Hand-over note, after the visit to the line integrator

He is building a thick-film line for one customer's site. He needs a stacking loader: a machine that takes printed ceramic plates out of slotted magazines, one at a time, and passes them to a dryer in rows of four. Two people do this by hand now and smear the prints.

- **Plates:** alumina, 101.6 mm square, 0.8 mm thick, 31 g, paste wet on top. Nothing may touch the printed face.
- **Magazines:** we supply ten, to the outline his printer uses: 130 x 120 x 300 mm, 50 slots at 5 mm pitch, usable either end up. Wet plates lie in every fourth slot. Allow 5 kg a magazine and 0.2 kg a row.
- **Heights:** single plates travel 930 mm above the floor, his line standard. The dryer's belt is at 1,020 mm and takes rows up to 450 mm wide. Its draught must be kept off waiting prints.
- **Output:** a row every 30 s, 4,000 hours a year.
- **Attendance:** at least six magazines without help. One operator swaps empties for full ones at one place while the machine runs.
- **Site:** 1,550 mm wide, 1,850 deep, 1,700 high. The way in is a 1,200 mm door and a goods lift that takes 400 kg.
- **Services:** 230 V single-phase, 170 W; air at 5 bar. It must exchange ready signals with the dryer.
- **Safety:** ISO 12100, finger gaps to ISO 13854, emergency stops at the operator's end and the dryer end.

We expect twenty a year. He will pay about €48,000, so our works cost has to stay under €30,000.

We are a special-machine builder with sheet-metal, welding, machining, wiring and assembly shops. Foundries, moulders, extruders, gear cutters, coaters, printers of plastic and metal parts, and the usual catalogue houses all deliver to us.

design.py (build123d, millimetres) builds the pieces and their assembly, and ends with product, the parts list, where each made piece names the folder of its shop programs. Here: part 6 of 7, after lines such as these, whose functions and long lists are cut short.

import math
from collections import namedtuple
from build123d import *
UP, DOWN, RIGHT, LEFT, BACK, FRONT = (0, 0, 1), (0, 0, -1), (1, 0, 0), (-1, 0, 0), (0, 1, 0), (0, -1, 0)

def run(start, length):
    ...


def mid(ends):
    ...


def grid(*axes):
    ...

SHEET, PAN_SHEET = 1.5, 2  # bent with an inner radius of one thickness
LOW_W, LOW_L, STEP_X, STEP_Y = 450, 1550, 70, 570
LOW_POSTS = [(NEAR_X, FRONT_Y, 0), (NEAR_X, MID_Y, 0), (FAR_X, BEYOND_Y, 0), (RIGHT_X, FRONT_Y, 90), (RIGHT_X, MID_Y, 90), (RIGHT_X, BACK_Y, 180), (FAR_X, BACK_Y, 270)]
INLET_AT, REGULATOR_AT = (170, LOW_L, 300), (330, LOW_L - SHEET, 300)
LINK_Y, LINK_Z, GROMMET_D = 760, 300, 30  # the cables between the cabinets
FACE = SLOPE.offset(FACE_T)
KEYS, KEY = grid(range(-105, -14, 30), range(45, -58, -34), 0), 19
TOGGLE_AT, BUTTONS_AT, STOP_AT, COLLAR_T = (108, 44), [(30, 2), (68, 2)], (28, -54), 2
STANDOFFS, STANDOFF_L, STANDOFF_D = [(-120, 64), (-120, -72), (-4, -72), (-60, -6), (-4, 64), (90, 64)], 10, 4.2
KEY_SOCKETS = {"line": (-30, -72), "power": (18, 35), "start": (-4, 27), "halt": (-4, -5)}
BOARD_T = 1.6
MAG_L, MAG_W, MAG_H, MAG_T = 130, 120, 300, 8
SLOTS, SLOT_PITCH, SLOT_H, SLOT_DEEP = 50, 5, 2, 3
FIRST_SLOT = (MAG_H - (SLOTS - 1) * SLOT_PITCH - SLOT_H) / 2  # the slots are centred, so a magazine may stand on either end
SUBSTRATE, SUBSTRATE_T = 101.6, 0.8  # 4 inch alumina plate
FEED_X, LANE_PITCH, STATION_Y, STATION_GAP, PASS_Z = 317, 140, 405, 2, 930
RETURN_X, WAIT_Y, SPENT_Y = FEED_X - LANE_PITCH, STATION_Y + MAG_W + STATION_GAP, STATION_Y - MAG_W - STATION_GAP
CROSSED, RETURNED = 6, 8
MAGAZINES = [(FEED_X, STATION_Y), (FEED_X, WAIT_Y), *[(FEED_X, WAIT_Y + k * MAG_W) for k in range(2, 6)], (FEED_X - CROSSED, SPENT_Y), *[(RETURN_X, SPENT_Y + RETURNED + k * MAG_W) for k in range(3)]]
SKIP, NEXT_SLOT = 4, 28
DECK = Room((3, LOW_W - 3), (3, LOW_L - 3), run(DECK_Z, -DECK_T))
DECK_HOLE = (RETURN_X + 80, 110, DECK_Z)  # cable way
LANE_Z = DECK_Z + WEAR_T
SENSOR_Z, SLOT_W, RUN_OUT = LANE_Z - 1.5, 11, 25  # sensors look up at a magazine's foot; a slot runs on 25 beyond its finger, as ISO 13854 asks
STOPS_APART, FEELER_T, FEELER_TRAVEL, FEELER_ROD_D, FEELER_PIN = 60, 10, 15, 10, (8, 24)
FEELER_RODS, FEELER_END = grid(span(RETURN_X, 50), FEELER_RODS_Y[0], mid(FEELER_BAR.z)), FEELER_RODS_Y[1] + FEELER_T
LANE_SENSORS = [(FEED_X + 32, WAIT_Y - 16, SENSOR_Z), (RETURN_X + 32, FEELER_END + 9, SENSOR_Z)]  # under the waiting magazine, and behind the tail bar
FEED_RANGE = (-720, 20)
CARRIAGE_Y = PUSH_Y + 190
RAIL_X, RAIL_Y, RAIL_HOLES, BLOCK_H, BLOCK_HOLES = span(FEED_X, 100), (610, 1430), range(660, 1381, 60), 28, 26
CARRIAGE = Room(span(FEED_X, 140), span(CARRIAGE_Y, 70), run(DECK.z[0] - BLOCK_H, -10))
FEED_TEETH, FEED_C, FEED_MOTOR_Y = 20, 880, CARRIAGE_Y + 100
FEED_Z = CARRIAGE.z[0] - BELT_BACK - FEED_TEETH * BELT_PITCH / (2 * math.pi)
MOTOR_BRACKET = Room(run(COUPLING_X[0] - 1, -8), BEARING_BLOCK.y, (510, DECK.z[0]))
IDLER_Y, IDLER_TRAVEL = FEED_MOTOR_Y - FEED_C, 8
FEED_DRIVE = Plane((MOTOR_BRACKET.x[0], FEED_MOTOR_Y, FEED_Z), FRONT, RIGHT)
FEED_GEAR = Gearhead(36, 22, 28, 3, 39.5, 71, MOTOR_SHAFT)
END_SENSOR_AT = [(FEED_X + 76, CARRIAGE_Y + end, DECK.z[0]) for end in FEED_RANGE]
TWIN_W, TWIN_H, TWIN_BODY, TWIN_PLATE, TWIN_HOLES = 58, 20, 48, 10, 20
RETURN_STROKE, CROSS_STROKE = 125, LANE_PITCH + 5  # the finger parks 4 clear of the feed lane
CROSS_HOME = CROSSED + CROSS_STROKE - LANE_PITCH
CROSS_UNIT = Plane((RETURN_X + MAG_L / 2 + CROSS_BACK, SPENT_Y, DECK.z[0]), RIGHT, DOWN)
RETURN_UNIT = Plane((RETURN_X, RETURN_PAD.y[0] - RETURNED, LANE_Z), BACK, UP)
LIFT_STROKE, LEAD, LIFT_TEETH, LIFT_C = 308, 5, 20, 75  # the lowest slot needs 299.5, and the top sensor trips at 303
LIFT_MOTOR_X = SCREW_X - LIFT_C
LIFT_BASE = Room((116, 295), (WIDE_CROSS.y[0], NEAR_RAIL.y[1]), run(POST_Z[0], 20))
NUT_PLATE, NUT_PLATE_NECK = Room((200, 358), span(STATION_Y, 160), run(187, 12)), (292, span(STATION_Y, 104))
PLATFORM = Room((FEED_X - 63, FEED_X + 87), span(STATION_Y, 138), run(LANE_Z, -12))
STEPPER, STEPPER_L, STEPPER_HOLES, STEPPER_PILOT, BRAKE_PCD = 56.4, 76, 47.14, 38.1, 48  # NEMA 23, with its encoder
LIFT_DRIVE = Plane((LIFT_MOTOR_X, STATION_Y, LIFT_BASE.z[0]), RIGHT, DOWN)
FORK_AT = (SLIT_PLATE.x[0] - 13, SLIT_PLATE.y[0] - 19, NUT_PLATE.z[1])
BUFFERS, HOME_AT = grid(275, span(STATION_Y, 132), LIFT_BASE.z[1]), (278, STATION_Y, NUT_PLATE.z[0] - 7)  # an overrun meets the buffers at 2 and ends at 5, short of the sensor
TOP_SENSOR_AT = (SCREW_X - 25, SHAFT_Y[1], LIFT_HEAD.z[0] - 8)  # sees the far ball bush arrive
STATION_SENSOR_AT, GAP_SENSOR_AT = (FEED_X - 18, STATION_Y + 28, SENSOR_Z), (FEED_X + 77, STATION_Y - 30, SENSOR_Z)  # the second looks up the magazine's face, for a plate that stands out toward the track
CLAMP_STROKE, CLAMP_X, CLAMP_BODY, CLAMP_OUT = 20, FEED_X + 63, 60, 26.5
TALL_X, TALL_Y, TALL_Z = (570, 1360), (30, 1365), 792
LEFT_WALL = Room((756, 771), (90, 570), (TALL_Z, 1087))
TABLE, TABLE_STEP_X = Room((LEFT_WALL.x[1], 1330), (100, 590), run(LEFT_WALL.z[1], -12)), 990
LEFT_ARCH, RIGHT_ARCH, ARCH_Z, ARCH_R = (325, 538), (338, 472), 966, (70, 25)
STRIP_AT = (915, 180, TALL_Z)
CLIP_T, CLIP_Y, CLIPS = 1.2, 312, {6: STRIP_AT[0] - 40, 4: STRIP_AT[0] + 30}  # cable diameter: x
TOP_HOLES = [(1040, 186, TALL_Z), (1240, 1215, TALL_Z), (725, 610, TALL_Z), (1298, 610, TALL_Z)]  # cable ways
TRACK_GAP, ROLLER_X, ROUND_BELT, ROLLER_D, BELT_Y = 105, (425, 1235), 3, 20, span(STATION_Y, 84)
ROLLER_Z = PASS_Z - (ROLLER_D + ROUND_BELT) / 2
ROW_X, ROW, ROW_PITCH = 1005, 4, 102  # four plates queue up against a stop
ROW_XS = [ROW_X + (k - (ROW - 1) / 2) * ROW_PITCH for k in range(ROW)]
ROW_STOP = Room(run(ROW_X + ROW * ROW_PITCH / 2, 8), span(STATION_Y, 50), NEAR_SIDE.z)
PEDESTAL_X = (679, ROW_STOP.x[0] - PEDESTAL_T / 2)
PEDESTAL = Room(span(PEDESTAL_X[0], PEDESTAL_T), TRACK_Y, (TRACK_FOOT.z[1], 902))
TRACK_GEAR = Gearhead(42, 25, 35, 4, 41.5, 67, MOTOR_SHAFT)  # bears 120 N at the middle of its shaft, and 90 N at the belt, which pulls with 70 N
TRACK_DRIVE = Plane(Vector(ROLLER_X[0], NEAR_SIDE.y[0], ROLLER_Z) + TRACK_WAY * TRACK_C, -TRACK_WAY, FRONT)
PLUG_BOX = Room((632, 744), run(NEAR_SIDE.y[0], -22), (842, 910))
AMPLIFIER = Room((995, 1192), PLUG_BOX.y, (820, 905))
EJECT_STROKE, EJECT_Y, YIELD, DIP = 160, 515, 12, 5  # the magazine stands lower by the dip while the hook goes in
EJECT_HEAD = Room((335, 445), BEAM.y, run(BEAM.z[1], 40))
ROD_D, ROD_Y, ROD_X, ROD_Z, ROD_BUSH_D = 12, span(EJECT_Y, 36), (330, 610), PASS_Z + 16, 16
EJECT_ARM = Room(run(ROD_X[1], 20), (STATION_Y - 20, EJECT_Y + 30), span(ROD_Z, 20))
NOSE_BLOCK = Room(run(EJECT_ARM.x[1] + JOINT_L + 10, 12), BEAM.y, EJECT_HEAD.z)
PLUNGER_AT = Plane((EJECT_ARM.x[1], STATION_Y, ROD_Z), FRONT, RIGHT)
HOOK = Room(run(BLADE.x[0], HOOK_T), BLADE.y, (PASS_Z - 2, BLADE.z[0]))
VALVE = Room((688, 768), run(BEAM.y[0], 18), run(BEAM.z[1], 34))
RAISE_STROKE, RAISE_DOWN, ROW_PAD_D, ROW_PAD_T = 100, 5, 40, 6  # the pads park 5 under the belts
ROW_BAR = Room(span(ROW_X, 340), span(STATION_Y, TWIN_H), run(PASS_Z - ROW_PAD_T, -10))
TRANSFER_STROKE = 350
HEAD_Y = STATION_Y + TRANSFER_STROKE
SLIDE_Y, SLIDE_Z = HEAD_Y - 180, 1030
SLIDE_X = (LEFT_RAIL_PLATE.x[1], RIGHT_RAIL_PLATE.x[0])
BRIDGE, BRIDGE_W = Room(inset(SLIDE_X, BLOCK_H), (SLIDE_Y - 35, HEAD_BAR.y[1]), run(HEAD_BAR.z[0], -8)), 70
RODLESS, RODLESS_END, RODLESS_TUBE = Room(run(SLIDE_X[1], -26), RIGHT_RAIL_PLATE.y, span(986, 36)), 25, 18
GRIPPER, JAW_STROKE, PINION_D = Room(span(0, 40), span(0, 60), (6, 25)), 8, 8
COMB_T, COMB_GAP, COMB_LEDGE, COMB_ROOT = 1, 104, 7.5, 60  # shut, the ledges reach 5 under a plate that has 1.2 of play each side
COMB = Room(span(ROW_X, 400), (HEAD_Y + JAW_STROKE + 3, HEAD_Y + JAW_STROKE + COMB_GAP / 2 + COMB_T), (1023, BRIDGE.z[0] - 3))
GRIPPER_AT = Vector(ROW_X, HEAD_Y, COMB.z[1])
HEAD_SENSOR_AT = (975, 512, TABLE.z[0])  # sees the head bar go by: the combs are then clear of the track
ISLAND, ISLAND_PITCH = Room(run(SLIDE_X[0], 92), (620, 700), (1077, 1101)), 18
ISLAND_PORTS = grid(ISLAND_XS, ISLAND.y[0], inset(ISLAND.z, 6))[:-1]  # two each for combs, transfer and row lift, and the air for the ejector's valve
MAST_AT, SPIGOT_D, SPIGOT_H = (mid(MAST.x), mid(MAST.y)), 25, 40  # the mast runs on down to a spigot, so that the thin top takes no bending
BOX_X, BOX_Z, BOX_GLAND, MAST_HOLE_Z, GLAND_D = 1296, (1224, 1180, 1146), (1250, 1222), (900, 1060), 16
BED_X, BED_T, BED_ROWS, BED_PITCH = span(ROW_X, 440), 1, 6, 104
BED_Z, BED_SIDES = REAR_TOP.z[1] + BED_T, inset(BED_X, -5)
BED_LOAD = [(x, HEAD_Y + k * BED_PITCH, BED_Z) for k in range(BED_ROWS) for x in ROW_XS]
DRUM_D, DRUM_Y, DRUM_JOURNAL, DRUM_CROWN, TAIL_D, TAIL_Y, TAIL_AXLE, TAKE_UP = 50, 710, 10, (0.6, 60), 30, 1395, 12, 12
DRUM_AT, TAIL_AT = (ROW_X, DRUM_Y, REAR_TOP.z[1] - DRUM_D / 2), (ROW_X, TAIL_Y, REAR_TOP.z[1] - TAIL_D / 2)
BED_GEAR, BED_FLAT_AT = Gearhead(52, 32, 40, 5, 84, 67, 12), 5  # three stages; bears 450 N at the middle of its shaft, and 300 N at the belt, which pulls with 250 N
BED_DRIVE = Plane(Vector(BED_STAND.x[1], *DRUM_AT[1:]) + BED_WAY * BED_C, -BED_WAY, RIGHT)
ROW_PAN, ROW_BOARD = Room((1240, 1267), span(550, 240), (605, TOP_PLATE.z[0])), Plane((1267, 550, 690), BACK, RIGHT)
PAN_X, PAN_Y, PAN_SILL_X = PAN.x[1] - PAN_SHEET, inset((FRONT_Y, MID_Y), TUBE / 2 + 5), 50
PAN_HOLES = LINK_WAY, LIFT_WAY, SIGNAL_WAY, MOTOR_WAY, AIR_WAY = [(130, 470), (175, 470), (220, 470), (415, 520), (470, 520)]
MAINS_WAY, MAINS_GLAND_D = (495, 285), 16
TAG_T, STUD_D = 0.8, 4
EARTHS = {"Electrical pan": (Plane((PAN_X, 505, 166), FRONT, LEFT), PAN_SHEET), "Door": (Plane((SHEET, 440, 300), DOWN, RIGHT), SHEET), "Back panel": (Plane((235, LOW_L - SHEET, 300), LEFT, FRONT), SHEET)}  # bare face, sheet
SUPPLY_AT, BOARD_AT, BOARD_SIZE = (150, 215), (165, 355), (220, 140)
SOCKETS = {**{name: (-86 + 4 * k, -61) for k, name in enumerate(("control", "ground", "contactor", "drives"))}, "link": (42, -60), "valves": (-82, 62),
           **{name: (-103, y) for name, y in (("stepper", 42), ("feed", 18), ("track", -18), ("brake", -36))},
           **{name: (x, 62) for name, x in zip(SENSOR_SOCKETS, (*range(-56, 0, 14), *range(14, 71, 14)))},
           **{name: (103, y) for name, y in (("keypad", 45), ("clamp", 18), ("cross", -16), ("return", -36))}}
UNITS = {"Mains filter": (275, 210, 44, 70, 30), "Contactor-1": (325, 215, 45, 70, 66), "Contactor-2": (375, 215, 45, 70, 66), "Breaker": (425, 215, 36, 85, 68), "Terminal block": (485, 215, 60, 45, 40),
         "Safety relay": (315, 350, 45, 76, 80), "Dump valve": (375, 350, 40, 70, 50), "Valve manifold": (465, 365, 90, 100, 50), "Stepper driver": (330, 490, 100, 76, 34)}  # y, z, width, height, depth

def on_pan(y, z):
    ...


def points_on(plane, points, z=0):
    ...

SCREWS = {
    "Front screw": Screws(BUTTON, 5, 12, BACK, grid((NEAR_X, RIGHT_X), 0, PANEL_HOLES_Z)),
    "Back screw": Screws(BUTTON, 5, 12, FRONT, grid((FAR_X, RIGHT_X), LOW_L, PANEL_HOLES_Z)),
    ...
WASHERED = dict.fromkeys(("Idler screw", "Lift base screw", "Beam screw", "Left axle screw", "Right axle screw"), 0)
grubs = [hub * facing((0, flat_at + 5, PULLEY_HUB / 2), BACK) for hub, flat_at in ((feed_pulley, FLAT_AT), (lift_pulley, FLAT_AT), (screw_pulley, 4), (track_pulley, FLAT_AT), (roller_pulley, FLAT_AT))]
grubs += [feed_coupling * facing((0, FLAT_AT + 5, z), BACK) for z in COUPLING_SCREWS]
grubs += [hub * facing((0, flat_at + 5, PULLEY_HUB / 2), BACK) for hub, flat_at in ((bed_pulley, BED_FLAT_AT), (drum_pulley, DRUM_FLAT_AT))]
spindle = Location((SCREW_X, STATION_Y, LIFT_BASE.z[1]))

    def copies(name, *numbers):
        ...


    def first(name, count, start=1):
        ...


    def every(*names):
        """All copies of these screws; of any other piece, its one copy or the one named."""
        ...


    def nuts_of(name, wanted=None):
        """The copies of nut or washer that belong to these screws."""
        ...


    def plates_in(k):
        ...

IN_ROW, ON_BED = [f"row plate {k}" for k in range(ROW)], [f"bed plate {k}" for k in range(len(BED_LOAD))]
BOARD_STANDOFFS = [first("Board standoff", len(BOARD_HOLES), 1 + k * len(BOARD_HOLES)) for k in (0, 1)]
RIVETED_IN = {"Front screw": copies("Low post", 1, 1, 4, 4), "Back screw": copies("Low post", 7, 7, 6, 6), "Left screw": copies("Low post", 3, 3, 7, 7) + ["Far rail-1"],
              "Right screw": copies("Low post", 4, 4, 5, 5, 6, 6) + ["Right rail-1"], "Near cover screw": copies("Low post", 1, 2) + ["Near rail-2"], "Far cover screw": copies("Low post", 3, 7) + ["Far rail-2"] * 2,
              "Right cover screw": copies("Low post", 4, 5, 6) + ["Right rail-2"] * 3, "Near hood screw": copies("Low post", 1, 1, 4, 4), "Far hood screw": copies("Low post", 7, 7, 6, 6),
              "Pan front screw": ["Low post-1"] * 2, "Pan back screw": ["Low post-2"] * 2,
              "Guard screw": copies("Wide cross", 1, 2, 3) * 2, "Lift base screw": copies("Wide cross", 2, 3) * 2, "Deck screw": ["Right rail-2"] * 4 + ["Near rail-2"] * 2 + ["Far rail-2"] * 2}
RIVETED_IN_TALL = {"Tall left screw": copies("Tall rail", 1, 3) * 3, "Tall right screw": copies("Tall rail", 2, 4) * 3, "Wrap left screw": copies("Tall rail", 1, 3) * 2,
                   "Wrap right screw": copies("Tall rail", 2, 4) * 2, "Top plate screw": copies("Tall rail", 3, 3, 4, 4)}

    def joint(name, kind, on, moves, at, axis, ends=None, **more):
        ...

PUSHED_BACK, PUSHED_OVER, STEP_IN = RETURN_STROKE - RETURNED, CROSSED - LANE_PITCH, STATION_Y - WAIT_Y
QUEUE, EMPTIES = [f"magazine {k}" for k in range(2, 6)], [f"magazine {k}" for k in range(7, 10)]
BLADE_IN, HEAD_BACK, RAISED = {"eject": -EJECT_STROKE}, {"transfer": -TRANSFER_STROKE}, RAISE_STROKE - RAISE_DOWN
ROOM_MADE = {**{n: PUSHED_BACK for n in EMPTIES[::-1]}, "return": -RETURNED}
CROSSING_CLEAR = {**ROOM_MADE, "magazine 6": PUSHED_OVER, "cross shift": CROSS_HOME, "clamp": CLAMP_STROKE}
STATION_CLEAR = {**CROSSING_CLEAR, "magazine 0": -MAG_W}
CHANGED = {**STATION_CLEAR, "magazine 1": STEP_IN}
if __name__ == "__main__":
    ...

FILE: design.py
    joints = [
        joint("feed", "slide", "frame", "feed carriage", (FEED_X, CARRIAGE_Y, CARRIAGE.z[1]), BACK, FEED_RANGE),
        joint("feed rotor", "hinge", "frame", "feed rotor", FEED_DRIVE.origin, RIGHT),
        joint("feed idler", "hinge", "frame", "feed idler", (FEED_X, IDLER_Y, FEED_Z), RIGHT),
        joint("lift", "slide", "frame", "lift table", (FEED_X, STATION_Y, LANE_Z), UP, (0, LIFT_STROKE), after=CHANGED),
        joint("lift spindle", "hinge", "frame", "lift spindle", spindle.position, UP),
        joint("lift rotor", "hinge", "frame", "lift rotor", LIFT_DRIVE.origin, UP),
        joint("clamp", "slide", "lift table", "clamp jaw", (CLAMP_X, STATION_Y, PLATFORM.z[0]), UP, (0, CLAMP_STROKE)),
        joint("eject", "slide", "frame", "ejector slide", (EJECT_HEAD.x[0], EJECT_Y, ROD_Z), RIGHT, (-EJECT_STROKE, 0)),
        joint("yield", "slide", "ejector slide", "blade", PLUNGER_AT.origin, RIGHT, (-YIELD, 0)),
        joint("belts", "hinge", "frame", "drive roller", (ROLLER_X[0], STATION_Y, ROLLER_Z), BACK),
        joint("idler roller", "hinge", "frame", "idler roller", (ROLLER_X[1], STATION_Y, ROLLER_Z), BACK),
        joint("track rotor", "hinge", "frame", "track rotor", TRACK_DRIVE.origin, BACK),
        joint("cross shift", "slide", "frame", "cross slide", CROSS_UNIT.origin, RIGHT, run(CROSS_HOME, -CROSS_STROKE)),
        joint("return", "slide", "frame", "return slide", RETURN_UNIT.origin, BACK, run(-RETURNED, RETURN_STROKE)),
        joint("feeler", "slide", "frame", "feeler", FEELER_RODS[0], BACK, (0, FEELER_TRAVEL)),
        joint("row lift", "slide", "frame", "row table", (ROW_X, STATION_Y, ROW_BAR.z[0]), UP, (-RAISE_DOWN, RAISED)),
        joint("transfer", "slide", "frame", "bridge", (mid(SLIDE_X), SLIDE_Y, SLIDE_Z), BACK, (-TRANSFER_STROKE, 0)),
        joint("combs", "slide", "bridge", "far comb", GRIPPER_AT, FRONT, (0, JAW_STROKE)),
        joint("gripper pinion", "hinge", "bridge", "gripper pinion", GRIPPER_AT, UP),
        joint("near comb", "slide", "bridge", "near comb", GRIPPER_AT, BACK, (0, JAW_STROKE)),
        joint("bed", "hinge", "frame", "drum", DRUM_AT, LEFT),
        joint("bed rotor", "hinge", "frame", "bed rotor", BED_DRIVE.origin, LEFT),
        joint("tail roller", "hinge", "frame", "tail roller", TAIL_AT, LEFT),
    ]
    NEXT_LIFT = PASS_Z - LANE_Z - FIRST_SLOT - NEXT_SLOT * SLOT_PITCH
    DRAWN = HOOK.x[1] - FEED_X + SUBSTRATE / 2  # the hook leaves the plate's middle 35 beyond the first roller
    TO_WAIT, TO_STOP = PEDESTAL_X[0] - FEED_X, ROW_STOP.x[0] - SUBSTRATE / 2 - FEED_X  # a plate waits over the first track sensor while the row lift is up
    PER_MM, BED_STEP, PINION_TURN = 360 / (math.pi * ROLLER_D), BED_PITCH * 360 / (math.pi * (DRUM_D + BED_T)), -360 / (math.pi * PINION_D)
    ON_LEDGES, LAID = COMB.z[0] + COMB_T - PASS_Z, BED_Z - PASS_Z
    joints += [joint("plate", "slide", "magazine 1", "next plate", (FEED_X, WAIT_Y, PASS_Z - NEXT_LIFT), RIGHT, (0, TO_STOP), after={**CHANGED, "lift": NEXT_LIFT, **BLADE_IN, "row lift": -RAISE_DOWN}, comes_out=True)]
    joints += [joint(name, "slide", "frame", name, at, BACK, (0, BED_PITCH), loose=True, after=dict.fromkeys(ON_BED[k + ROW::ROW][::-1], BED_PITCH)) for k, (name, at) in enumerate(zip(ON_BED, BED_LOAD))]
    joints += [joint(name, "slide", "row table", name, (x, STATION_Y, PASS_Z), BACK, (0, TRANSFER_STROKE), loose=True, after={**dict.fromkeys(ON_BED[k::ROW][::-1], BED_PITCH), **HEAD_BACK, "row lift": LAID})
               for k, (name, x) in enumerate(zip(IN_ROW, ROW_XS))]
    WAYS = {"magazine 0": ("frame", BACK, (-MAG_W, 0), CROSSING_CLEAR), "magazine 1": ("lift table", BACK, (STEP_IN, 0), STATION_CLEAR), "magazine 6": ("frame", RIGHT, (PUSHED_OVER, 0), ROOM_MADE)}
    WAYS |= {name: ("frame", BACK, (-2 * MAG_W, 0), {**CHANGED, **{n: -2 * MAG_W for n in QUEUE[:k]}}) for k, name in enumerate(QUEUE)}
    WAYS |= {name: ("frame", BACK, (0, PUSHED_BACK), {n: PUSHED_BACK for n in EMPTIES[:k:-1]}) for k, name in enumerate(EMPTIES)}
    for k, at in enumerate(MAGAZINES):
        on, axis, ends, after = WAYS[f"magazine {k}"]
        joints.append(joint(f"magazine {k}", "slide", on, f"magazine {k}", (*at, LANE_Z), axis, ends, lifts_off=True, after=after))

    def put(names, way=UP, travel=60, **more):
        return {"put": every(names) if isinstance(names, str) else list(names), "from": list(way), "travel": travel, **more}

    def lay(names):
        return {"put": every(names) if isinstance(names, str) else list(names)}

    def drive(*names, only=slice(None)):
        return [put(every(n)[only], -Vector(SCREWS[n].way), SCREWS[n].length + 2) for n in names]

    def group(name, *steps):
        return {"group": name, "steps": [s for step in steps for s in (step if isinstance(step, list) else [step])]}

    def fit(name, way=UP, travel=60):
        return put([f"@{name}"], way, travel)

    def route(names, *moves):
        return {"put": list(names), "path": [list(m) for m in moves]}

    def wind(*names):  # the timing belts are slipped over their overhung pulleys while slack
        return {"put": every(*names), "in_place": "wound"}

    def standing(rolling, ks):
        steps = [put([f"Castor fork-{k}", f"Castor wheel-{k}"], DOWN, 30) for k in rolling]
        return steps + [step for k in ks for step in (group(f"foot {k}", lay(f"Levelling foot-{k}"), put(f"Foot nut-{k}", UP, 65)), fit(f"foot {k}", DOWN, 50))]

    def rivet(*names):
        return [put(nuts_of(n), -Vector(SCREWS[n].way), 14) for n in names]

    def from_behind(*names):
        return [put(nuts_of(n), SCREWS[n].way, 8) for n in names]

    def washers(name):
        return put(nuts_of(name, WASHERED), -Vector(SCREWS[name].way), 5)

    def earth(name):
        k, out = list(EARTHS).index(name) + 1, EARTHS[name][0].z_dir
        return [put(f"Earth stud-{k}", -out, 12), *[put(f"Earth {part}-{k}", out, 12) for part in ("washer", "tag", "nut")]]

    def grub_in(k):
        return put(f"Set screw-{k}", grubs[k - 1].z_axis.direction, 8)

    def magazine_group(k):
        four = slice(4 * k, 4 * k + 4)
        sides = first("Magazine side", 2, 2 * k + 1)
        return group(f"magazine {k}", lay([f"Magazine end-{2 * k + 1}"]), put(sides), drive("Magazine foot screw", only=four), put(f"Magazine end-{2 * k + 2}"), drive("Magazine top screw", only=four),
                     [put(plates_in(k), LEFT, MAG_L)] if plates_in(k) else [])

    def rail_side(side, k, inward):
        """A rail on its plate; the block is slid off the last hole."""
        *free, covered = every(f"{side} rail screw")
        return [lay(f"{side} rail plate"), put([f"Transfer rail-{k}", f"Transfer block-{k}"], inward), put(free, inward, 22), put([covered], inward, 22, aside={f"Transfer block-{k}": [0, -60, 0]})]

    UNDER_BLOCKS = copies("Rail screw", len(RAIL_HOLES), 2 * len(RAIL_HOLES))
    OUT, IN = FACE.z_dir, -FACE.z_dir
    steps = [
        lay("Right rail"), put(first("Wide cross", 3) + ["Narrow cross-1"]), put(every("Near rail", "Far rail")), put(first("Foot plate", 2) + first("Castor plate", 2)), put(first("Foot pad", 2), DOWN), put(first("Low post", len(LOW_POSTS))),
        put(every("Right rail-2", "Near rail-2", "Far rail-2")), put(every("Wide cross-4", "Wide cross-5", "Narrow cross-2")), put(first("Lock catch", 2), LEFT, 20),
        rivet(*RIVETED_IN), put("Lift guard", DOWN, 30), drive("Guard screw"), standing((1, 2, 5, 6), (1, 2, 5, 6)), put(first("Tie plate", 2), RIGHT, 60), put(every("Tie screw"), UP, 55),
        group("pan", lay("Electrical pan"), put(BOARD_STANDOFFS[0], RIGHT, 12), put(first("Pan grommet", len(PAN_HOLES)), LEFT, 10), from_behind("Unit screw"), earth("Electrical pan"),
              put("Mains gland", RIGHT, 12), put("Gland nut", LEFT, 12), put("Power supply", LEFT), drive("Supply screw"),
              put(every(*UNITS), LEFT), drive("Unit screw"), put("Controller board", LEFT), drive("Board screw")),
        route(["@pan"], (100, 0, 0), (0, 620, 0), (0, 0, 460)), drive("Pan front screw", "Pan back screw"),

        group("lift motor", lay("Stepper plate"), put(every("Stepper", "Stepper shaft")), drive("Stepper screw"), put(every("Brake", "Brake rotor")), drive("Brake screw"), put("Motor pulley-2", DOWN, 20), grub_in(2)),
        group("lift slide", lay("Nut plate"), put(every("Ball screw", "Ball nut"), DOWN, 410), drive("Ball nut screw"), put(first("Ball bush", 2), DOWN, 80), drive("Bush screw"),
              put(first("Platform post", 4)), drive("Nut plate screw"), put("Slot sensor"), drive("Fork screw")),
        group("lift head", lay("Lift head"), put("Top sensor", DOWN, 15), drive("Top sensor screw")),
        group("lift", lay("Lift base"), [put([f"Thrust inner ring-{k}", f"Thrust outer ring-{k}"], UP, 20) for k in (1, 2)], put("Bearing cap"), drive("Bearing cap screw"), put(first("Buffer", 2), UP, 20),
              put("Home sensor", DOWN, 50), put("Sensor nut-3", UP, 25), put(first("Lift post", 2) + first("Guide shaft", 2)), drive("Post foot screw", "Shaft foot screw"), fit("lift slide", UP, 470),
              put("Lock nut", DOWN, 40), put("Screw pulley", DOWN, 25), grub_in(3), put(first("Bumper", 2), UP, 20), put(every("Floating inner ring", "Floating outer ring"), UP, 20), put("Circlip", UP, 10),
              fit("lift head"), drive("Post head screw"), fit("lift motor", DOWN, 120), drive("Stepper plate screw"), wind("Lift belt"), put("Slit plate", BACK, 30), drive("Slit plate screw")),
        route(["@lift"], (30, 0, 0), (0, 0, 40), (0, -50, 0), (0, 0, 480)),
        [route(names[k::2], (0, 0, 39), (0, aside, 0), (0, 0, 420)) for names in (nuts_of("Lift base screw", WASHERED), every("Lift base screw")) for k, aside in enumerate((-40, 60))],
        group("feed shaft", lay("Feed shaft"), put(every("Drive inner ring-2", "Drive outer ring-2"), RIGHT, 35), put("Shaft circlip-2", RIGHT, 25)),
        group("feed bearing", lay("Bearing block"), fit("feed shaft", RIGHT, 50), put(every("Drive inner ring-1", "Drive outer ring-1"), LEFT, 25),
              put("Shaft circlip-1", LEFT, 20), put("Motor pulley-1", RIGHT, 25), grub_in(1), put("Coupling", LEFT, 15), grub_in(7)),
        group("feeler", lay("Feeler bar"), put(first("Feeler rod", 2), BACK), drive("Feeler screw"), put(first("Feeler spring", 2), BACK, 110), put("Lane stop-1", BACK, 90), put("Lane stop-2", BACK, 30),
              put("Feeler bar-2", BACK), drive("Tail bar screw")),
        group("feed drive", lay("Motor bracket"), put(every("Feed motor", "Feed motor shaft"), LEFT, 30), drive("Feed motor screw")),
        group("cross unit", lay(every("Cross cylinder", "Cross rods")), put("Cross finger", RIGHT, 20), drive("Cross finger screw")),
        group("return unit", lay(every("Return cylinder", "Return rods")), put("Return pad", BACK, 20), drive("Return pad screw")),
        group("deck", lay("Deck"), put(first("Wear strip", 4) + ["Crossing plate-1"]), drive("Wear strip screw", "Crossing screw"), put(first("Guide bar", 3) + first("Short guide", 2)), drive("Guide screw"),
              put("Apron"), drive("Apron screw"), put("Feeler pin", UP, 15), fit("feeler"), drive("Lane stop screw"),
              put(first("Barrel sensor", 2), DOWN, 20), put(first("Sensor nut", 2), DOWN, 45), put("Tie dowel-1", UP, 15), put(first("Rail dowel", 3), DOWN, 15),
              [put([f"Feed rail-{k}", f"Rail block-{k}"], DOWN) for k in (1, 2)], put([c for c in every("Rail screw") if c not in UNDER_BLOCKS], DOWN, 20),
              put(UNDER_BLOCKS, DOWN, 20, aside={c: [0, -60, 0] for c in first("Rail block", 2)}), put(first("End sensor", 2), DOWN), drive("End sensor screw"), put("Carriage", DOWN), drive("Carriage screw"),
              put(first("Finger", 2)), drive("Finger screw"), put("Pusher", FRONT, 20), drive("Pusher screw"), fit("feed bearing", DOWN), drive("Block screw"),
              fit("feed drive", LEFT, 20), put("Idler bracket", DOWN), drive("Bracket screw"), grub_in(6),
              put(every("Idler stud", "Feed idler"), DOWN), washers("Idler screw"), drive("Idler screw"), wind("Feed belt"), put("Belt clamp", DOWN, 15), drive("Belt clamp screw"),
              fit("cross unit", DOWN), drive("Cross cylinder screw"), put("Return spacer"), fit("return unit"), drive("Return cylinder screw")),
        fit("deck", UP, 100), drive("Deck screw"),
        group("shroud", lay("Shroud back"), put("Near shroud", FRONT), put("Far shroud", BACK)),
        group("platform", lay("Platform"), put("Foot key"), drive("Foot key screw"), put(every("Barrel sensor-3", "Gap sensor"), DOWN, 20), put(every("Sensor nut-4", "Gap sensor nut"), DOWN, 45),
              put(first("Pull bush", 2), DOWN, 15), put(every("Clamp cylinder", "Clamp piston"), DOWN), drive("Clamp cylinder screw"), put("Clamp yoke", DOWN), drive("Yoke screw"),
              put(first("Pull rod", 2), UP, 110), drive("Pull rod screw"), fit("shroud", DOWN, 120), drive("Shroud screw")),
        fit("platform", UP, 640), drive("Platform screw"),
        group("back", lay("Back panel"), from_behind("Inlet screw"), earth("Back panel"), put("Mains inlet", BACK, 30), drive("Inlet screw"), put("Filter regulator", FRONT, 20), drive("Regulator screw")), fit("back", BACK), drive("Back screw"),
        put("Front panel", FRONT), drive("Front screw"), put("Left panel", LEFT), drive("Left screw"), put("Right panel", RIGHT), drive("Right screw"), put("Wall grommet-1", RIGHT, 10),
        group("door", lay("Door"), earth("Door"), put(first("Door hook", 2), RIGHT), put(first("Lock barrel", 2), LEFT, 20), put(first("Lock cam", 2), RIGHT, 20)), route(["@door"], (0, 0, 40), (-90, 0, 0)),
        group("console", lay("Console"), from_behind("Face screw")),
        group("near hood", lay("Near hood"), fit("console", FRONT), put("Console cheek-1", LEFT), put("Console cheek-2", RIGHT)), fit("near hood", UP, 300), put("Far hood", UP, 300), drive("Near hood screw", "Far hood screw"),
        route(["Far cover-1"], (0, 0, 8), (-40, 0, 0)), route(["Near cover-1"], (0, 0, 8), (-110, 0, 0)), put("Right cover", RIGHT), drive("Near cover screw", "Far cover screw", "Right cover screw"),
        group("key board", lay("Key board"), put(first("Key", len(KEYS)) + ["Display-1"], OUT, 20)),
        group("keypad", lay("Face plate"), put(first("Key standoff", len(STANDOFFS)), OUT, 12), put(every("Key frame", "Stop collar"), OUT, 10), put(first("Push button", 2) + every("Power button", "Stop button"), OUT, 40),
              put(first("Panel nut", 3) + ["Small panel nut-1"], IN, 35), fit("key board", IN, 40), drive("Key board screw")),
        fit("keypad", OUT, 45), drive("Face screw"),
        [step for k in range(len(MAGAZINES)) for step in (magazine_group(k), fit(f"magazine {k}", UP, MAG_H + 20))],
        group("jaw", lay("Clamp plate"), put(first("Cone", 2), DOWN, 15), put("Clamp pad", DOWN, 15)), fit("jaw"), drive("Clamp plate screw"),
        group("tall frame", lay("Tall rail"), put(first("Tall cross", 2)), put("Tall rail-2"), put(first("Foot plate", 2, 3) + first("Castor plate", 2, 3)), put(first("Foot pad", 2, 3), DOWN),
              put(first("Tall post", 4)), put(first("Tall rail", 2, 3)), put(first("Tall cross", 3, 3)),
              rivet(*RIVETED_IN_TALL), standing((3, 4, 7, 8), (3, 4, 7, 8)), put("Tall left panel", LEFT), drive("Tall left screw"), put("Wall grommet-2", LEFT, 10),
              put("Tall end panel-1", FRONT), put("Tall end panel-2", BACK), drive("Wrap left screw", "Wrap right screw")),
        fit("tall frame", RIGHT, 200), put(every("Tall tie screw"), UP, 55),
        group("track drive", lay("Drive plate"), put(every("Track motor", "Track motor shaft"), BACK, 30), drive("Track motor screw"), put("Track pulley-1", FRONT, 20), grub_in(4)),
        group("far side", lay("Far track side"), [put([f"Roller inner ring-{k}", f"Roller outer ring-{k}"], FRONT, 10) for k in (2, 4)], put("Belt rail-2", FRONT, 20), drive("Far rail screw")),
        group("track", lay("Near track side"), [put([f"Roller inner ring-{k}", f"Roller outer ring-{k}"], BACK, 10) for k in (1, 3)], put("Belt rail-1", BACK, 20), drive("Near rail screw"),
              put(first("Pedestal", 2), BACK), drive("Near side screw"), put("Row stop"), drive("Row stop screw"),
              put(every("Drive roller", "Idler roller"), BACK, 40), fit("far side", BACK, 30), drive("Far side screw"), wind("Round belt-1", "Round belt-2"),
              put(first("Track sensor", 2)), drive("Eye screw"), put("Track pulley-2", FRONT, 25), grub_in(5),
              fit("track drive", DOWN, 100), drive("Drive plate screw"), wind("Track belt"), put(first("Track foot", 2), DOWN), drive("Pedestal screw"), put(every("Plug box", "Sensor amplifier"), FRONT), drive("Track box screw")),
        group("arm", lay("Ejector arm"), put("Blade spring", RIGHT, 20), put("Plunger", RIGHT, 55), put("E-clip", UP, 10), put("Jam sensor", FRONT, 20), put("Jam sensor nut", FRONT, 15),
              put("Blade", DOWN, 10), drive("Blade screw"), put("Hook", DOWN, 10), drive("Hook screw")),
        group("nose", lay("Nose block"), put(every("Ejector cylinder", "Ejector piston"), RIGHT, 35), put("Rod nut", LEFT, 15), put("Floating joint", LEFT, 10)),
        group("ejector", lay("Beam"), put(first("Beam post", 2), DOWN), washers("Beam screw"), drive("Beam screw"), put("Ejector head"), drive("Head screw"), put(first("Rod bush", 2), LEFT, 15), put(first("Rod bush", 2, 3), RIGHT, 15),
              put(first("Ejector rod", 2), RIGHT, 130), fit("arm"), drive("Arm screw"), route(["@nose"], (12, 0, 0), (0, 0, 50)), drive("Nose block screw"), put("Ejector valve"), drive("Valve screw")),
        group("row lift", lay("Row stand"), put(every("Row cylinder", "Row rods"), FRONT), drive("Row cylinder screw"), put("Row bar"), drive("Row bar screw"), put(first("Row pad", ROW)), drive("Row pad screw")),
        group("island", lay("Valve island"), put("Hose elbow", FRONT, 10), put(first("Tube fitting", len(ISLAND_PORTS)), FRONT, 10), put(first("Exhaust throttle", 2), UP, 10)),
        group("left rail", rail_side("Left", 1, RIGHT), put("Bridge cheek-1", RIGHT), drive("Left cheek screw")),
        group("right rail", rail_side("Right", 2, LEFT), put(every("Transfer cylinder", "Transfer slider"), LEFT), drive("Rodless screw"), put("Bridge cheek-2", LEFT), drive("Right cheek screw", "Slider screw")),
        group("head", lay("Bridge"), put("Head bar"), drive("Head bar screw"), put(every("Gripper", "Gripper pinion") + first("Gripper jaw", 2), BACK), drive("Gripper screw"), put(first("Comb", 2), DOWN), drive("Comb screw")),
        group("table", lay("Left wall"), put("Rib", RIGHT), drive("Left rib screw"), fit("left rail", RIGHT), drive("Left plate screw"), put("Right wall", RIGHT), drive("Right rib screw"),
              fit("right rail", LEFT), drive("Right plate screw"), fit("head"), drive("Bridge screw"), fit("island", RIGHT), drive("Island screw"), put("Corner block", FRONT), drive("Corner block screw"),
              put("Table"), drive("Table screw", "Wall top screw"), put("Edge bar", FRONT), drive("Edge bar screw"), put("Head sensor", UP, 15), put("Sensor nut-5", UP, 45)),
        [group(f"stand {k}", lay(f"Bed stand-{k}"), put([f"Drum inner ring-{k}", f"Drum outer ring-{k}"], way, 10)) for k, way in ((1, RIGHT), (2, LEFT))],
        group("drum", lay("Drum"), fit("stand 1", LEFT, 20), fit("stand 2", RIGHT, 45), put("Drum pulley", RIGHT, 25), grub_in(9)),
        group("bed drive", lay("Bed motor plate"), put(every("Bed motor", "Bed motor shaft"), LEFT, 30), drive("Bed motor screw"), put("Bed pulley-1", RIGHT, 20), grub_in(8)),
        group("row pan", lay("Row pan"), put(BOARD_STANDOFFS[1], LEFT, 12), put("Controller board-2", RIGHT), drive("Row board screw")),
        group("gate", lay("Gate"), put("Shutter", FRONT), put("Gate bar", FRONT), drive("Gate bar screw")),
        [group(f"{side} skirt", lay(f"Side skirt-{k}"), from_behind(f"{side} skirt screw"), drive(f"{side} skirt screw")) for k, side in enumerate(("Left", "Right"), 1)],
        group("box cover", lay("Box cover"), put(first("Push button", 2, 3) + ["Stop button-2"], FRONT, 40), put(first("Panel nut", 3, 4), BACK, 35), put("Box grommet", DOWN, 10)),
        group("box", lay("Box base"), from_behind("Box screw", "Box top screw", "Box bottom screw"), fit("box cover", FRONT), drive("Box top screw", "Box bottom screw")),
        group("mast", lay("Mast flange"), put("Mast", UP, 240), put("Mast plug", UP, 15), put(first("Mast grommet", 2), LEFT, 10)),
        group("rear top", lay("Rear top"), put("Knob"), drive("Knob screw"), put(first("Bed guide", 2)), drive("Bed guide screw"), fit("gate"), drive("Gate screw"),
              put(every("Tail axle", "Tail roller"), BACK), washers("Left axle screw"), washers("Right axle screw"), drive("Left axle screw", "Right axle screw"),
              fit("mast", UP, 240), drive("Mast screw"), put(first("Mast nut", 4), DOWN, 50), fit("box", LEFT, 20), put("Box screw", RIGHT, 40)),
        group("top", lay("Top plate"), put(first("Top grommet", len(TOP_HOLES)) + ["Tie dowel-2"], UP, 15), fit("track"), put(first("Large washer", 4), UP, 5), drive("Track foot screw"), fit("ejector"),
              put(first("Rear post", 4) + ["Mast spigot-1"]), drive("Column screw"), put("Terminal strip"), drive("Strip screw"), put(every("Large cable clip", "Small cable clip")), drive("Clip screw"),
              put("Junction cover", UP, 90), drive("Junction screw"), fit("row lift", UP, 190), drive("Row stand screw"), put(first("End skirt", 2), UP, 230), drive("Skirt screw", only=slice(4, None)),
              fit("drum"), drive("Bed stand screw"), fit("bed drive", DOWN, 70), drive("Bed plate screw"), wind("Drum belt"), fit("Left skirt", UP, 230), fit("Right skirt", UP, 230), drive("Skirt screw", only=slice(4)),
              fit("rear top", UP, 240), drive("Rear top screw"), wind("Bed belt"), fit("table", UP, 180), drive("Wall foot screw"), fit("row pan", DOWN), drive("Row pan screw")),
        fit("top", UP, 200), drive("Top plate screw"), put("Upper tie", UP, 230), drive("Tie foot screw", "Tie head screw"),         group("right side", lay("Tall right panel"), put("Dryer socket", RIGHT, 20), put("Gland nut-2", LEFT, 20)), fit("right side", RIGHT), drive("Tall right screw"),
        route(first("Bed substrate", ROW), (0, 120, 0), (0, 0, 20)), route(first("Bed substrate", ROW, ROW + 1), (0, 20, 0), (0, 0, 20)), put(first("Bed substrate", len(BED_LOAD) - 2 * ROW, 2 * ROW + 1), UP, 20),
        route(first("Row substrate", ROW), (0, 0, 15), (0, -400, 0)),
    ]

    def rounded(body, corners, radius):
        """Points and directions along straight runs, with an arc at each corner."""
        points = [Vector(p) for p in corners]
        ways = [(b - a).normalized() for a, b in zip(points, points[1:])]
        through = [(points[0], ways[0])]
        for p, a, b in zip(points[1:], ways, ways[1:]):
            half = math.radians(a.get_angle(b)) / 2
            if half > 0.01:
                tangent, bulge = radius * math.tan(half), radius * (1 / math.cos(half) - 1)
                through += [(p - a * tangent, a), (p + (b - a).normalized() * bulge, (a + b).normalized()), (p + b * tangent, b)]
        return [[body, [round(c, 2) for c in p], [round(c, 3) for c in way]] for p, way in through + [(points[-1], ways[-1])]]

    def cable(d, colour, *corners, on=None, then=()):
        """A cable on the frame; a free loop may lead it on to a moving body."""
        return {"d": d, "finish": f"{colour} plastic", "through": rounded("frame", corners, 4 * d) + (rounded(on, then, 4 * d) if on else [])}

    def terminal(name, k, side):
        y, z, wide, high, deep = UNITS[name]
        return (PAN_X - 0.7 * deep, y + wide / 2 - 9 * (k + 1), z + side * 0.4 * high)

    def supply(k):
        """From a terminal of the supply out of its cover."""
        return grid(PAN_X - 22, run(SUPPLY_AT[0] + 63, 29), SUPPLY_AT[1] - 27 + 9 * k)

    def socket(name):
        return points_on(on_pan(*BOARD_AT), [SOCKETS[name]], STANDOFF_L - PAN_SHEET + BOARD_T)[0]

    def jumper(d, colour, a, b, x):
        a, b = [end if isinstance(end, list) else [end] for end in (a, b)]
        return cable(d, colour, *a, (x, *a[-1][1:]), (x, *b[-1][1:]), *b[::-1])

    def leave(start, x, way, angle, out, radius=8):
        """From a terminal across the pan, and out through one of its grommets."""
        y, z = way[0] + radius * math.cos(math.radians(angle)), way[1] + radius * math.sin(math.radians(angle))
        return [start, (x, *start[1:]), (x, y, z), (out, y, z)]

    def field(d, colour, first_run, *moves, **more):
        """A cable that goes on from its first run by moves to a new x, y or z."""
        corners = [tuple(p) for p in first_run]
        for move in moves:
            corners.append(tuple(move.get(axis, old) for axis, old in zip("xyz", corners[-1])))
        return cable(d, colour, *corners, **more)

    def signal(name, k):
        return leave(socket(name), 84 - 3 * k, SIGNAL_WAY, 45 * k, 128 + 4 * k, 9)

    def air(port, k):
        return leave(terminal("Valve manifold", port, 1), 50 - 5 * k, AIR_WAY, 60 * k, 140 + 5 * k)

    def carried(d, colour, first_run, k, y, *rising):
        """Down to a hanging loop, over the nut plate to y, and up inside the shroud to a height, and on."""
        x = NUT_PLATE_NECK[0] + 7 * k
        inside = [(x, y, rising[0]), *rising[1:]] if rising else []
        return field(d, colour, first_run, {"y": LOOP_Y - 50 + 6 * k, "z": 410}, Z(CARRIED_Z + LIFT_STROKE / 2), on="lift table", then=[(x, LOOP_Y, CARRIED_Z), (x, y, CARRIED_Z), *inside])

    def lift_signal(name, k):
        return leave(socket(name), 57 - 3 * k, LIFT_WAY, 50 * k, 150 + 4 * k)

    def X(x):
        return {"x": x}

    def Y(y):
        return {"y": y}

    def Z(z):
        return {"z": z}

    def to(point):
        return dict(zip("xyz", point))

    def behind_keys(u, v, depth):
        return points_on(FACE, [(u, v)], -depth)[0]

    def lug(name, k=0):
        return points_on(EARTHS[name][0], [(13 + k, 0)], TAG_T + 4)[0]

    def clipped(d):
        """From the terminal strip down to the top plate, and through its clip."""
        return [(CLIPS[d], STRIP_Y, STRIP_Z), (CLIPS[d], STRIP_Y + 20, STRIP_Z), (CLIPS[d], CLIP_Y - 30, TALL_Z + CLIP_T + d / 2)]

    def linked(d, colour, start, level, k, *moves):
        """From the pan through both wall grommets into the tall cabinet; five cables lie in a ring there."""
        y, z = LINK_Y + 7.5 * math.cos(math.radians(72 * k)), LINK_Z + 7.5 * math.sin(math.radians(72 * k))
        return field(d, colour, leave(start, level, LINK_WAY, 90 * k, 122 + 10 * k, 7), {"y": 220, "z": 320 + 15 * k}, Y(560), {"y": 660, "z": z}, Y(y), *moves)

    def to_row_board(name, k):
        """The last moves of a cable that hangs in front of the row controller."""
        x, y, z = points_on(ROW_BOARD, [SOCKETS[name]], STANDOFF_L - PAN_SHEET + BOARD_T)[0]
        return {"x": x + 28 + 3 * k, "y": y, "z": z}, X(x)

    def dropped(name, k):
        """Along the top plate, and down through its right-hand grommet to the row controller."""
        x, y = TOP_HOLES[3][0] + 7 * math.cos(math.radians(90 * k)), TOP_HOLES[3][1] + 7 * math.sin(math.radians(90 * k))
        return {"x": x - 80, "y": y}, {"x": x, "z": TALL_Z + 30}, Z(ROW_BOARD.origin.Z + 10), *to_row_board(name, k)

    def from_island(k):
        """From a port of the valve island over the rail plate, and down behind the wall."""
        (x, y, z), bundle_y, bundle_x = ISLAND_PORTS[k], 591 - 5 * (k // 2), LEFT_WALL.x[1] - 8 - 5 * (k % 2)
        return [(x, y - 13, z), (x, bundle_y, z), (bundle_x, bundle_y, z), (bundle_x, bundle_y, SLIDE_Z - 20)]

    def to_gripper(d, first_run, k, y):
        """Along the left rail plate to a rolling loop, and over the bridge to the gripper."""
        x, middle, over = SLIDE_X[0] + 12 - 4.5 * k, SLIDE_Y + 25 - TRANSFER_STROKE / 2, BRIDGE.z[1] + 6
        return field(d, "black", first_run, {"x": x, "z": ARCH_Z + 4}, Y(middle), on="bridge",
                     then=[(x, SLIDE_Y + 25, LOOP_Z), (x, 624 + 5 * k, LOOP_Z), (x + 32, 624 + 5 * k, LOOP_Z), (x + 32, 624 + 5 * k, over), (915 - 5 * k, 685 + 3 * k, over), (915 - 5 * k, y, over),
                           (ROW_X + GRIPPER.x[0] - 10 * (d == 4), y, over)])

    TOP, BOTTOM, LOOP_Y, KEY_BACK = 1, -1, 305, STANDOFF_L + BOARD_T
    STRIP_Y, STRIP_Z, PLUG_Y = STRIP_AT[1] + 12, TALL_Z + 11, mid(PLUG_BOX.y)
    FRONT_PORT, REAR_PORT, PORT_Y = NOSE_BLOCK.x[1] + 5.5, NOSE_BLOCK.x[1] + EJECT_STROKE + 36.5, EJECT_Y - 18
    CLAMP_SIDE, CROSS_Z, RETURN_SIDE, RETURN_Z = CLAMP_X - 14.5, DECK.z[0] - TWIN_H, RETURN_X + TWIN_W / 2, LANE_Z + TWIN_H / 2
    CARRIED_Z, JAM_X, LOOP_Z, LYING_Z = NUT_PLATE.z[1] + 4, mid(EJECT_ARM.x), SLIDE_Z - 24, TALL_Z + 3
    # Rails
    #   230 V, 0.8 A: inlet (switch, 4 A fuse) - terminal block - earth-leakage breaker - filter - power supply. Pan, door and back panel each have an earth stud; the pan's screws earth the frame.
    #   24 V control, 1.4 A, from the supply (6.5 A): both controller boards with their sensors (a 1.5 A fuse on each), safety relay and both contactor coils.
    #   24 V drives, 4.5 A at peak, from the supply through both contactors in series: stepper driver (1 A), dump valve, the first board's bridges, brake and valve outputs (3.2 A, 4 A fuse),
    #     and the second board's bridge and valve outputs (1.2 A, 4 A fuse). The feed and the lift never run together.
    #   5 V, 0.1 A, from each controller board's regulator: microcontrollers, display, feed and bed encoders.
    # Loads and inputs
    #   Stepper: stepper driver, 4 x 0.75 mm2, and its encoder's cable; step, direction and alarm at the board's socket "stepper".
    #     The driver is limited to 1.4 A a phase, which gives 680 N, and stops with an alarm at 120 N more than the load's weight.
    #   Brake, 0.33 A: the board's output driver, socket "brake"; it falls in when the contactors drop.
    #   Feed motor, limited to its rated 1 A, and its encoder: bridge 1, socket "feed", 6 x 0.5 mm2.
    #   Track motor, limited to 1.7 A, which gives 0.9 N m: bridge 2, socket "track", a shielded cable of its own, 2 x 0.5 mm2.
    #   Clamp, cross and return valves, two coils each: output drivers, socket "valves". Ejector valve: output drivers, link cable and plug box.
    #   End, wait, lane, home, top, slot, station and gap sensors, and the reed switches of three cylinders: one socket and one cable each.
    #   Ejector reed switches and jam sensor: plug box. Track sensors: amplifier. Post box buttons: terminal strip. All go on by the link cable.
    #     Every one of these inputs has an optocoupler. The lift doesn't move while the gap sensor sees a plate, and only by the dip while the blade is in the magazine.
    #   The second controller board, in the tall cabinet, runs rows and bed. Both 24 V rails reach it by a cable of 4 x 0.75 mm2; its socket "link" takes the handshakes of the first board and the dryer from the terminal strip.
    #     Bed motor, limited to its rated 1 A, and its encoder: bridge 1, socket "feed", 6 x 0.5 mm2. Valve island, six coils: output drivers, socket "valves".
    #     Reed switches of gripper, transfer and row lift: sockets "clamp", "cross" and "return". Head sensor: socket "home". Its other sockets are spare.
    #   Keys, display and panel buttons: key board, on a serial line to socket "keypad".
    #   Stop buttons: each has its own cable to the safety relay, with both contacts on its two channels. The relay drops both contactors and watches their mirror contacts;
    #     only the power button resets it. A stop or a power cut thus sets the brake, centres every valve and vents the air: no cylinder strokes, and the island's closed centres keep a row held.
    cables = [
        field(6, "black", leave(terminal("Terminal block", 2, TOP), 45, MAINS_WAY, 0, 166, 0), {"y": 600, "z": 270}, Y(1380), to((INLET_AT[0], 1460, INLET_AT[2])), Y(LOW_L - 24)),
        *[jumper(2.4, colour, a, b, x - 3 * k) for x, ends in (
            (30, [(terminal("Terminal block", k, BOTTOM), terminal("Breaker", k, BOTTOM)) for k in (0, 2)]),
            (30, [(terminal("Breaker", k, TOP), terminal("Mains filter", k, TOP)) for k in (0, 2)]),
            (66, [(terminal("Mains filter", 2 * k, BOTTOM), supply(k)) for k in (0, 1)])) for k, (colour, (a, b)) in enumerate(zip(("brown", "blue"), ends))],
        jumper(2.4, "green", terminal("Terminal block", 4, BOTTOM), lug("Electrical pan"), 60),
        field(2.4, "green", [terminal("Terminal block", 4, TOP)], X(28), Z(175), {"x": 16, "y": lug("Door")[1]}, Z(260), to(lug("Door", 3))),  # with slack to lift the door off
        field(2.4, "green", [lug("Back panel")], Y(LOW_L - 50), {"x": INLET_AT[0] + 9, "z": INLET_AT[2] - 12}, Y(LOW_L - 24)),
        jumper(2.4, "green", terminal("Terminal block", 3, BOTTOM), supply(2), 21),
        jumper(2.4, "red", supply(6), terminal("Contactor-1", 3, TOP), 36),
        *[jumper(2.4, "red", terminal("Contactor-1", 3 - k, BOTTOM), terminal("Contactor-2", k, BOTTOM), 50 + 3 * k) for k in (0, 1)],
        jumper(2.4, "red", terminal("Contactor-2", 0, TOP), terminal("Stepper driver", 0, BOTTOM), 12),
        jumper(2.4, "black", supply(3), terminal("Stepper driver", 9, BOTTOM), 24),
        jumper(2.4, "red", socket("contactor"), terminal("Contactor-1", 2, TOP), 39),
        jumper(2.4, "red", terminal("Contactor-2", 1, TOP), socket("drives"), 18),
        jumper(2.4, "red", supply(5), socket("control"), 68),
        jumper(2.4, "black", supply(4), socket("ground"), 60),
        jumper(3, "grey", supply(6), terminal("Safety relay", 3, BOTTOM), 42),
        *[jumper(3, "grey", terminal("Safety relay", 1 - k, BOTTOM), terminal(f"Contactor-{k + 1}", 3 * k, TOP), 33) for k in (0, 1)],
        jumper(3, "grey", terminal("Contactor-2", 2, TOP), terminal("Dump valve", 1, BOTTOM), 48),
        jumper(4, "grey", socket("stepper"), terminal("Stepper driver", 8, BOTTOM), 60),
        jumper(5, "grey", socket("valves"), terminal("Valve manifold", 8, TOP), 40),
        *[field(d, "black", leave(start, level, MOTOR_WAY, angle, 162 + 5 * k), {"x": LIFT_MOTOR_X - 8 * k, "y": 352, "z": 430}, Z(z), Y(STATION_Y - STEPPER / 2))
          for k, (d, start, level, angle, z) in enumerate(((5, terminal("Stepper driver", 1, TOP), 60, 180, 185), (4, terminal("Stepper driver", 3, TOP), 54, 120, 205)))],
        field(3, "black", leave(socket("brake"), 15, MOTOR_WAY, 240, 158), {"x": LIFT_MOTOR_X + 8, "y": 356, "z": 430}, Z(232), {"x": LIFT_MOTOR_X, "y": STATION_Y - 28}),
        field(6, "black", leave(socket("feed"), 24, MOTOR_WAY, 50, 142), Y(1340), {"x": 96, "y": 1400}, {"y": FEED_MOTOR_Y, "z": FEED_Z}, X(MOTOR_BRACKET.x[0] - FEED_GEAR.length - FEED_GEAR.motor)),
        field(5, "black", leave(socket("track"), 20, MOTOR_WAY, -40, 134), {"y": 640, "z": LINK_Z}, Y(LINK_Y + 7.5), X(TOP_HOLES[2][0] - 6), Y(TOP_HOLES[2][1]), Z(TRACK_DRIVE.origin.Z),
              {"x": 660, "y": 560}, Y(485), X(TRACK_DRIVE.origin.X), Y(TRACK_DRIVE.origin.Y + TRACK_GEAR.length + TRACK_GEAR.motor)),
        linked(8, "grey", socket("link"), 48, 3, X(TOP_HOLES[0][0]), Y(STRIP_AT[1]), Z(832), X(STRIP_AT[0] + 70), {"x": STRIP_AT[0] + 40, "z": TALL_Z + 22}),
        linked(6, "black", terminal("Contactor-2", 3, BOTTOM), 27, 4, X(1180), {"x": 1320, "y": 470}, Z(520), *to_row_board("contactor", 0)),
        field(4, "grey", [(STRIP_AT[0] + 48, STRIP_AT[1] + 8, STRIP_Z)], X(STRIP_AT[0] + 70), {"x": TOP_HOLES[0][0] - 4, "y": TOP_HOLES[0][1] + 6, "z": 820}, Z(660), {"x": 1325, "y": 400, "z": 630}, *to_row_board("link", 1)),
        field(6, "black", [BED_DRIVE.offset(-BED_GEAR.length - BED_GEAR.motor).origin], X(1055), Z(580), X(1330), Y(450), *to_row_board("feed", 2)),
        field(5, "grey", [(ISLAND.x[0] + 12, 655, ISLAND.z[0])], Z(LYING_Z), {"x": 900, "y": 625}, *dropped("valves", 0)),
        field(3, "black", [(HEAD_SENSOR_AT[0] + 4, HEAD_SENSOR_AT[1] + 4, TABLE.z[1] + 27)], {"x": 990, "y": 528}, Z(TABLE.z[1] + 1.6), {"x": 1045, "y": 575}, X(1275), {"x": TOP_HOLES[3][0], "y": TOP_HOLES[3][1] - 7, "z": TABLE.z[1] + 7},
              Z(ROW_BOARD.origin.Z + 10), *to_row_board("home", 3)),
        field(3, "grey", [(mid(RODLESS.x), RODLESS.y[1], mid(RODLESS.z))], Y(648), Z(860), {"x": TOP_HOLES[3][0], "y": TOP_HOLES[3][1] + 7, "z": 830}, Z(ROW_BOARD.origin.Z + 10), *to_row_board("cross", 1)),
        field(3, "grey", [(ROW_X + TWIN_W / 2, STATION_Y, 765)], X(1100), {"x": 1200, "z": 590}, X(1330), Y(650), *to_row_board("return", 2)),
        to_gripper(3, [*points_on(ROW_BOARD, [SOCKETS["clamp"]], STANDOFF_L - PAN_SHEET + BOARD_T), *points_on(ROW_BOARD, [SOCKETS["clamp"]], 30), *grid(TOP_HOLES[3][0] - 7, TOP_HOLES[3][1], (750, 812)),
                       *grid((1220, 775), TOP_HOLES[3][1] - 8, LYING_Z), (775, TOP_HOLES[3][1] - 8, 900)], 2, HEAD_Y + 22),
        field(3, "grey", signal("front end", 0), Y(625), X(END_SENSOR_AT[0][0]), Z(DECK.z[0] - 4), Y(END_SENSOR_AT[0][1] - 12)),
        field(3, "grey", signal("back end", 1), Y(1430), X(END_SENSOR_AT[1][0]), Z(DECK.z[0] - 4), Y(END_SENSOR_AT[1][1] + 14)),
        field(3, "grey", signal("wait", 2), Y(640), X(LANE_SENSORS[0][0]), Y(LANE_SENSORS[0][1]), Z(SENSOR_Z - 49)),
        field(3, "grey", signal("lane", 3), Y(LANE_SENSORS[1][1]), X(LANE_SENSORS[1][0]), Z(SENSOR_Z - 49)),
        field(3, "grey", signal("cross", 4), Y(SPENT_Y - 19), Z(CROSS_Z)),
        field(3, "grey", signal("return", 5), Y(DECK_HOLE[1]), X(DECK_HOLE[0] - 6), Z(RETURN_Z + 4), X(RETURN_SIDE)),
        field(3, "grey", signal("top", 6), Y(STATION_Y + 20), Z(TOP_SENSOR_AT[2] + 4), X(TOP_SENSOR_AT[0]), Y(TOP_SENSOR_AT[1] - 12)),
        field(3, "grey", signal("home", 7), Z(150), X(LIFT_BASE.x[1] + 9), Y(332), Z(112), {"x": HOME_AT[0], "y": STATION_Y}, Z(HOME_AT[2] - 49)),
        field(4, "yellow", leave(terminal("Safety relay", 1, TOP), 12, LIFT_WAY, 200, 134), Y(60), X(285), {"y": 10, "z": 512}, to(behind_keys(*STOP_AT, 56)), to(behind_keys(*STOP_AT, 34))),
        field(3, "grey", leave(terminal("Safety relay", 2, TOP), 16, LIFT_WAY, 245, 139), Y(66), X(292), {"y": 20, "z": 505}, Y(-20), to(behind_keys(TOGGLE_AT[0], -30, 24)), to(behind_keys(TOGGLE_AT[0], TOGGLE_AT[1] - 5, 24))),
        field(4, "grey", leave(socket("keypad"), 66, LIFT_WAY, 295, 144), Y(72), X(212), {"y": 10, "z": 490}, to(behind_keys(*KEY_SOCKETS["line"], 45)), to(behind_keys(*KEY_SOCKETS["line"], KEY_BACK))),
        linked(4, "white", terminal("Safety relay", 3, TOP), 20, 2, X(TOP_HOLES[1][0] - 5), Y(TOP_HOLES[1][1] - 2.2),
              Z(MAST_HOLE_Z[0]), X(MAST_AT[0] + 3), Z(MAST_HOLE_Z[1]), X(1290), {"x": BOX_GLAND[0], "y": BOX_GLAND[1] - 2.2, "z": MAST_HOLE_Z[1] + 20}, Z(BOX_Z[0]), X(BOX_X - 7)),
        carried(3, "grey", lift_signal("slot", 0), 0, FORK_AT[1] - 6),
        carried(3, "grey", lift_signal("station", 1), 1, STATION_SENSOR_AT[1], SENSOR_Z - 49),
        carried(3, "grey", lift_signal("gap", 2), 2, STATION_Y - 18, 545, (*GAP_SENSOR_AT[:2], 545), (*GAP_SENSOR_AT[:2], SENSOR_Z - 39)),
        carried(3, "grey", lift_signal("clamp", 3), 3, STATION_Y + 8, PLATFORM.z[0] - 30, (CLAMP_SIDE, STATION_Y + 8, PLATFORM.z[0] - 30)),
        *[cable(2, "grey", behind_keys(*at, deep), behind_keys(*at, deep + 9), behind_keys(*KEY_SOCKETS[name], deep + 9), behind_keys(*KEY_SOCKETS[name], KEY_BACK))
          for name, at, deep in (("power", TOGGLE_AT, 28), ("start", BUTTONS_AT[0], 28), ("halt", BUTTONS_AT[1], 28))],
        field(6, "black", clipped(6), Y(384), {"x": 800, "z": 814}, X(738), Y(PLUG_Y), Z(PLUG_BOX.z[0])),
        field(4, "grey", clipped(4), Y(PLUG_Y + 2), X(AMPLIFIER.x[0] + 30), Z(AMPLIFIER.z[0])),
        field(3, "black", [(PEDESTAL_X[0] + 6, STATION_Y - 5, PEDESTAL.z[1] + 4)], X(715), Z(845), {"x": 900, "y": 372}, X(AMPLIFIER.x[0] + 30), Y(AMPLIFIER.y[1])),
        field(3, "black", [(PEDESTAL_X[1] - 6, STATION_Y - 5, PEDESTAL.z[1] + 4)], X(ROW_BAR.x[1] + 6), Z(845), Y(AMPLIFIER.y[1])),
        field(3, "white", [(730, VALVE.y[0], 930)], Y(469), Z(820), {"x": 712, "y": 420}, Y(PLUG_Y), Z(PLUG_BOX.z[0])),
        field(3, "black", [(700, EJECT_Y + 5.65, ROD_Z)], Y(562), Z(814), Y(PLUG_Y), Z(PLUG_BOX.z[0])),
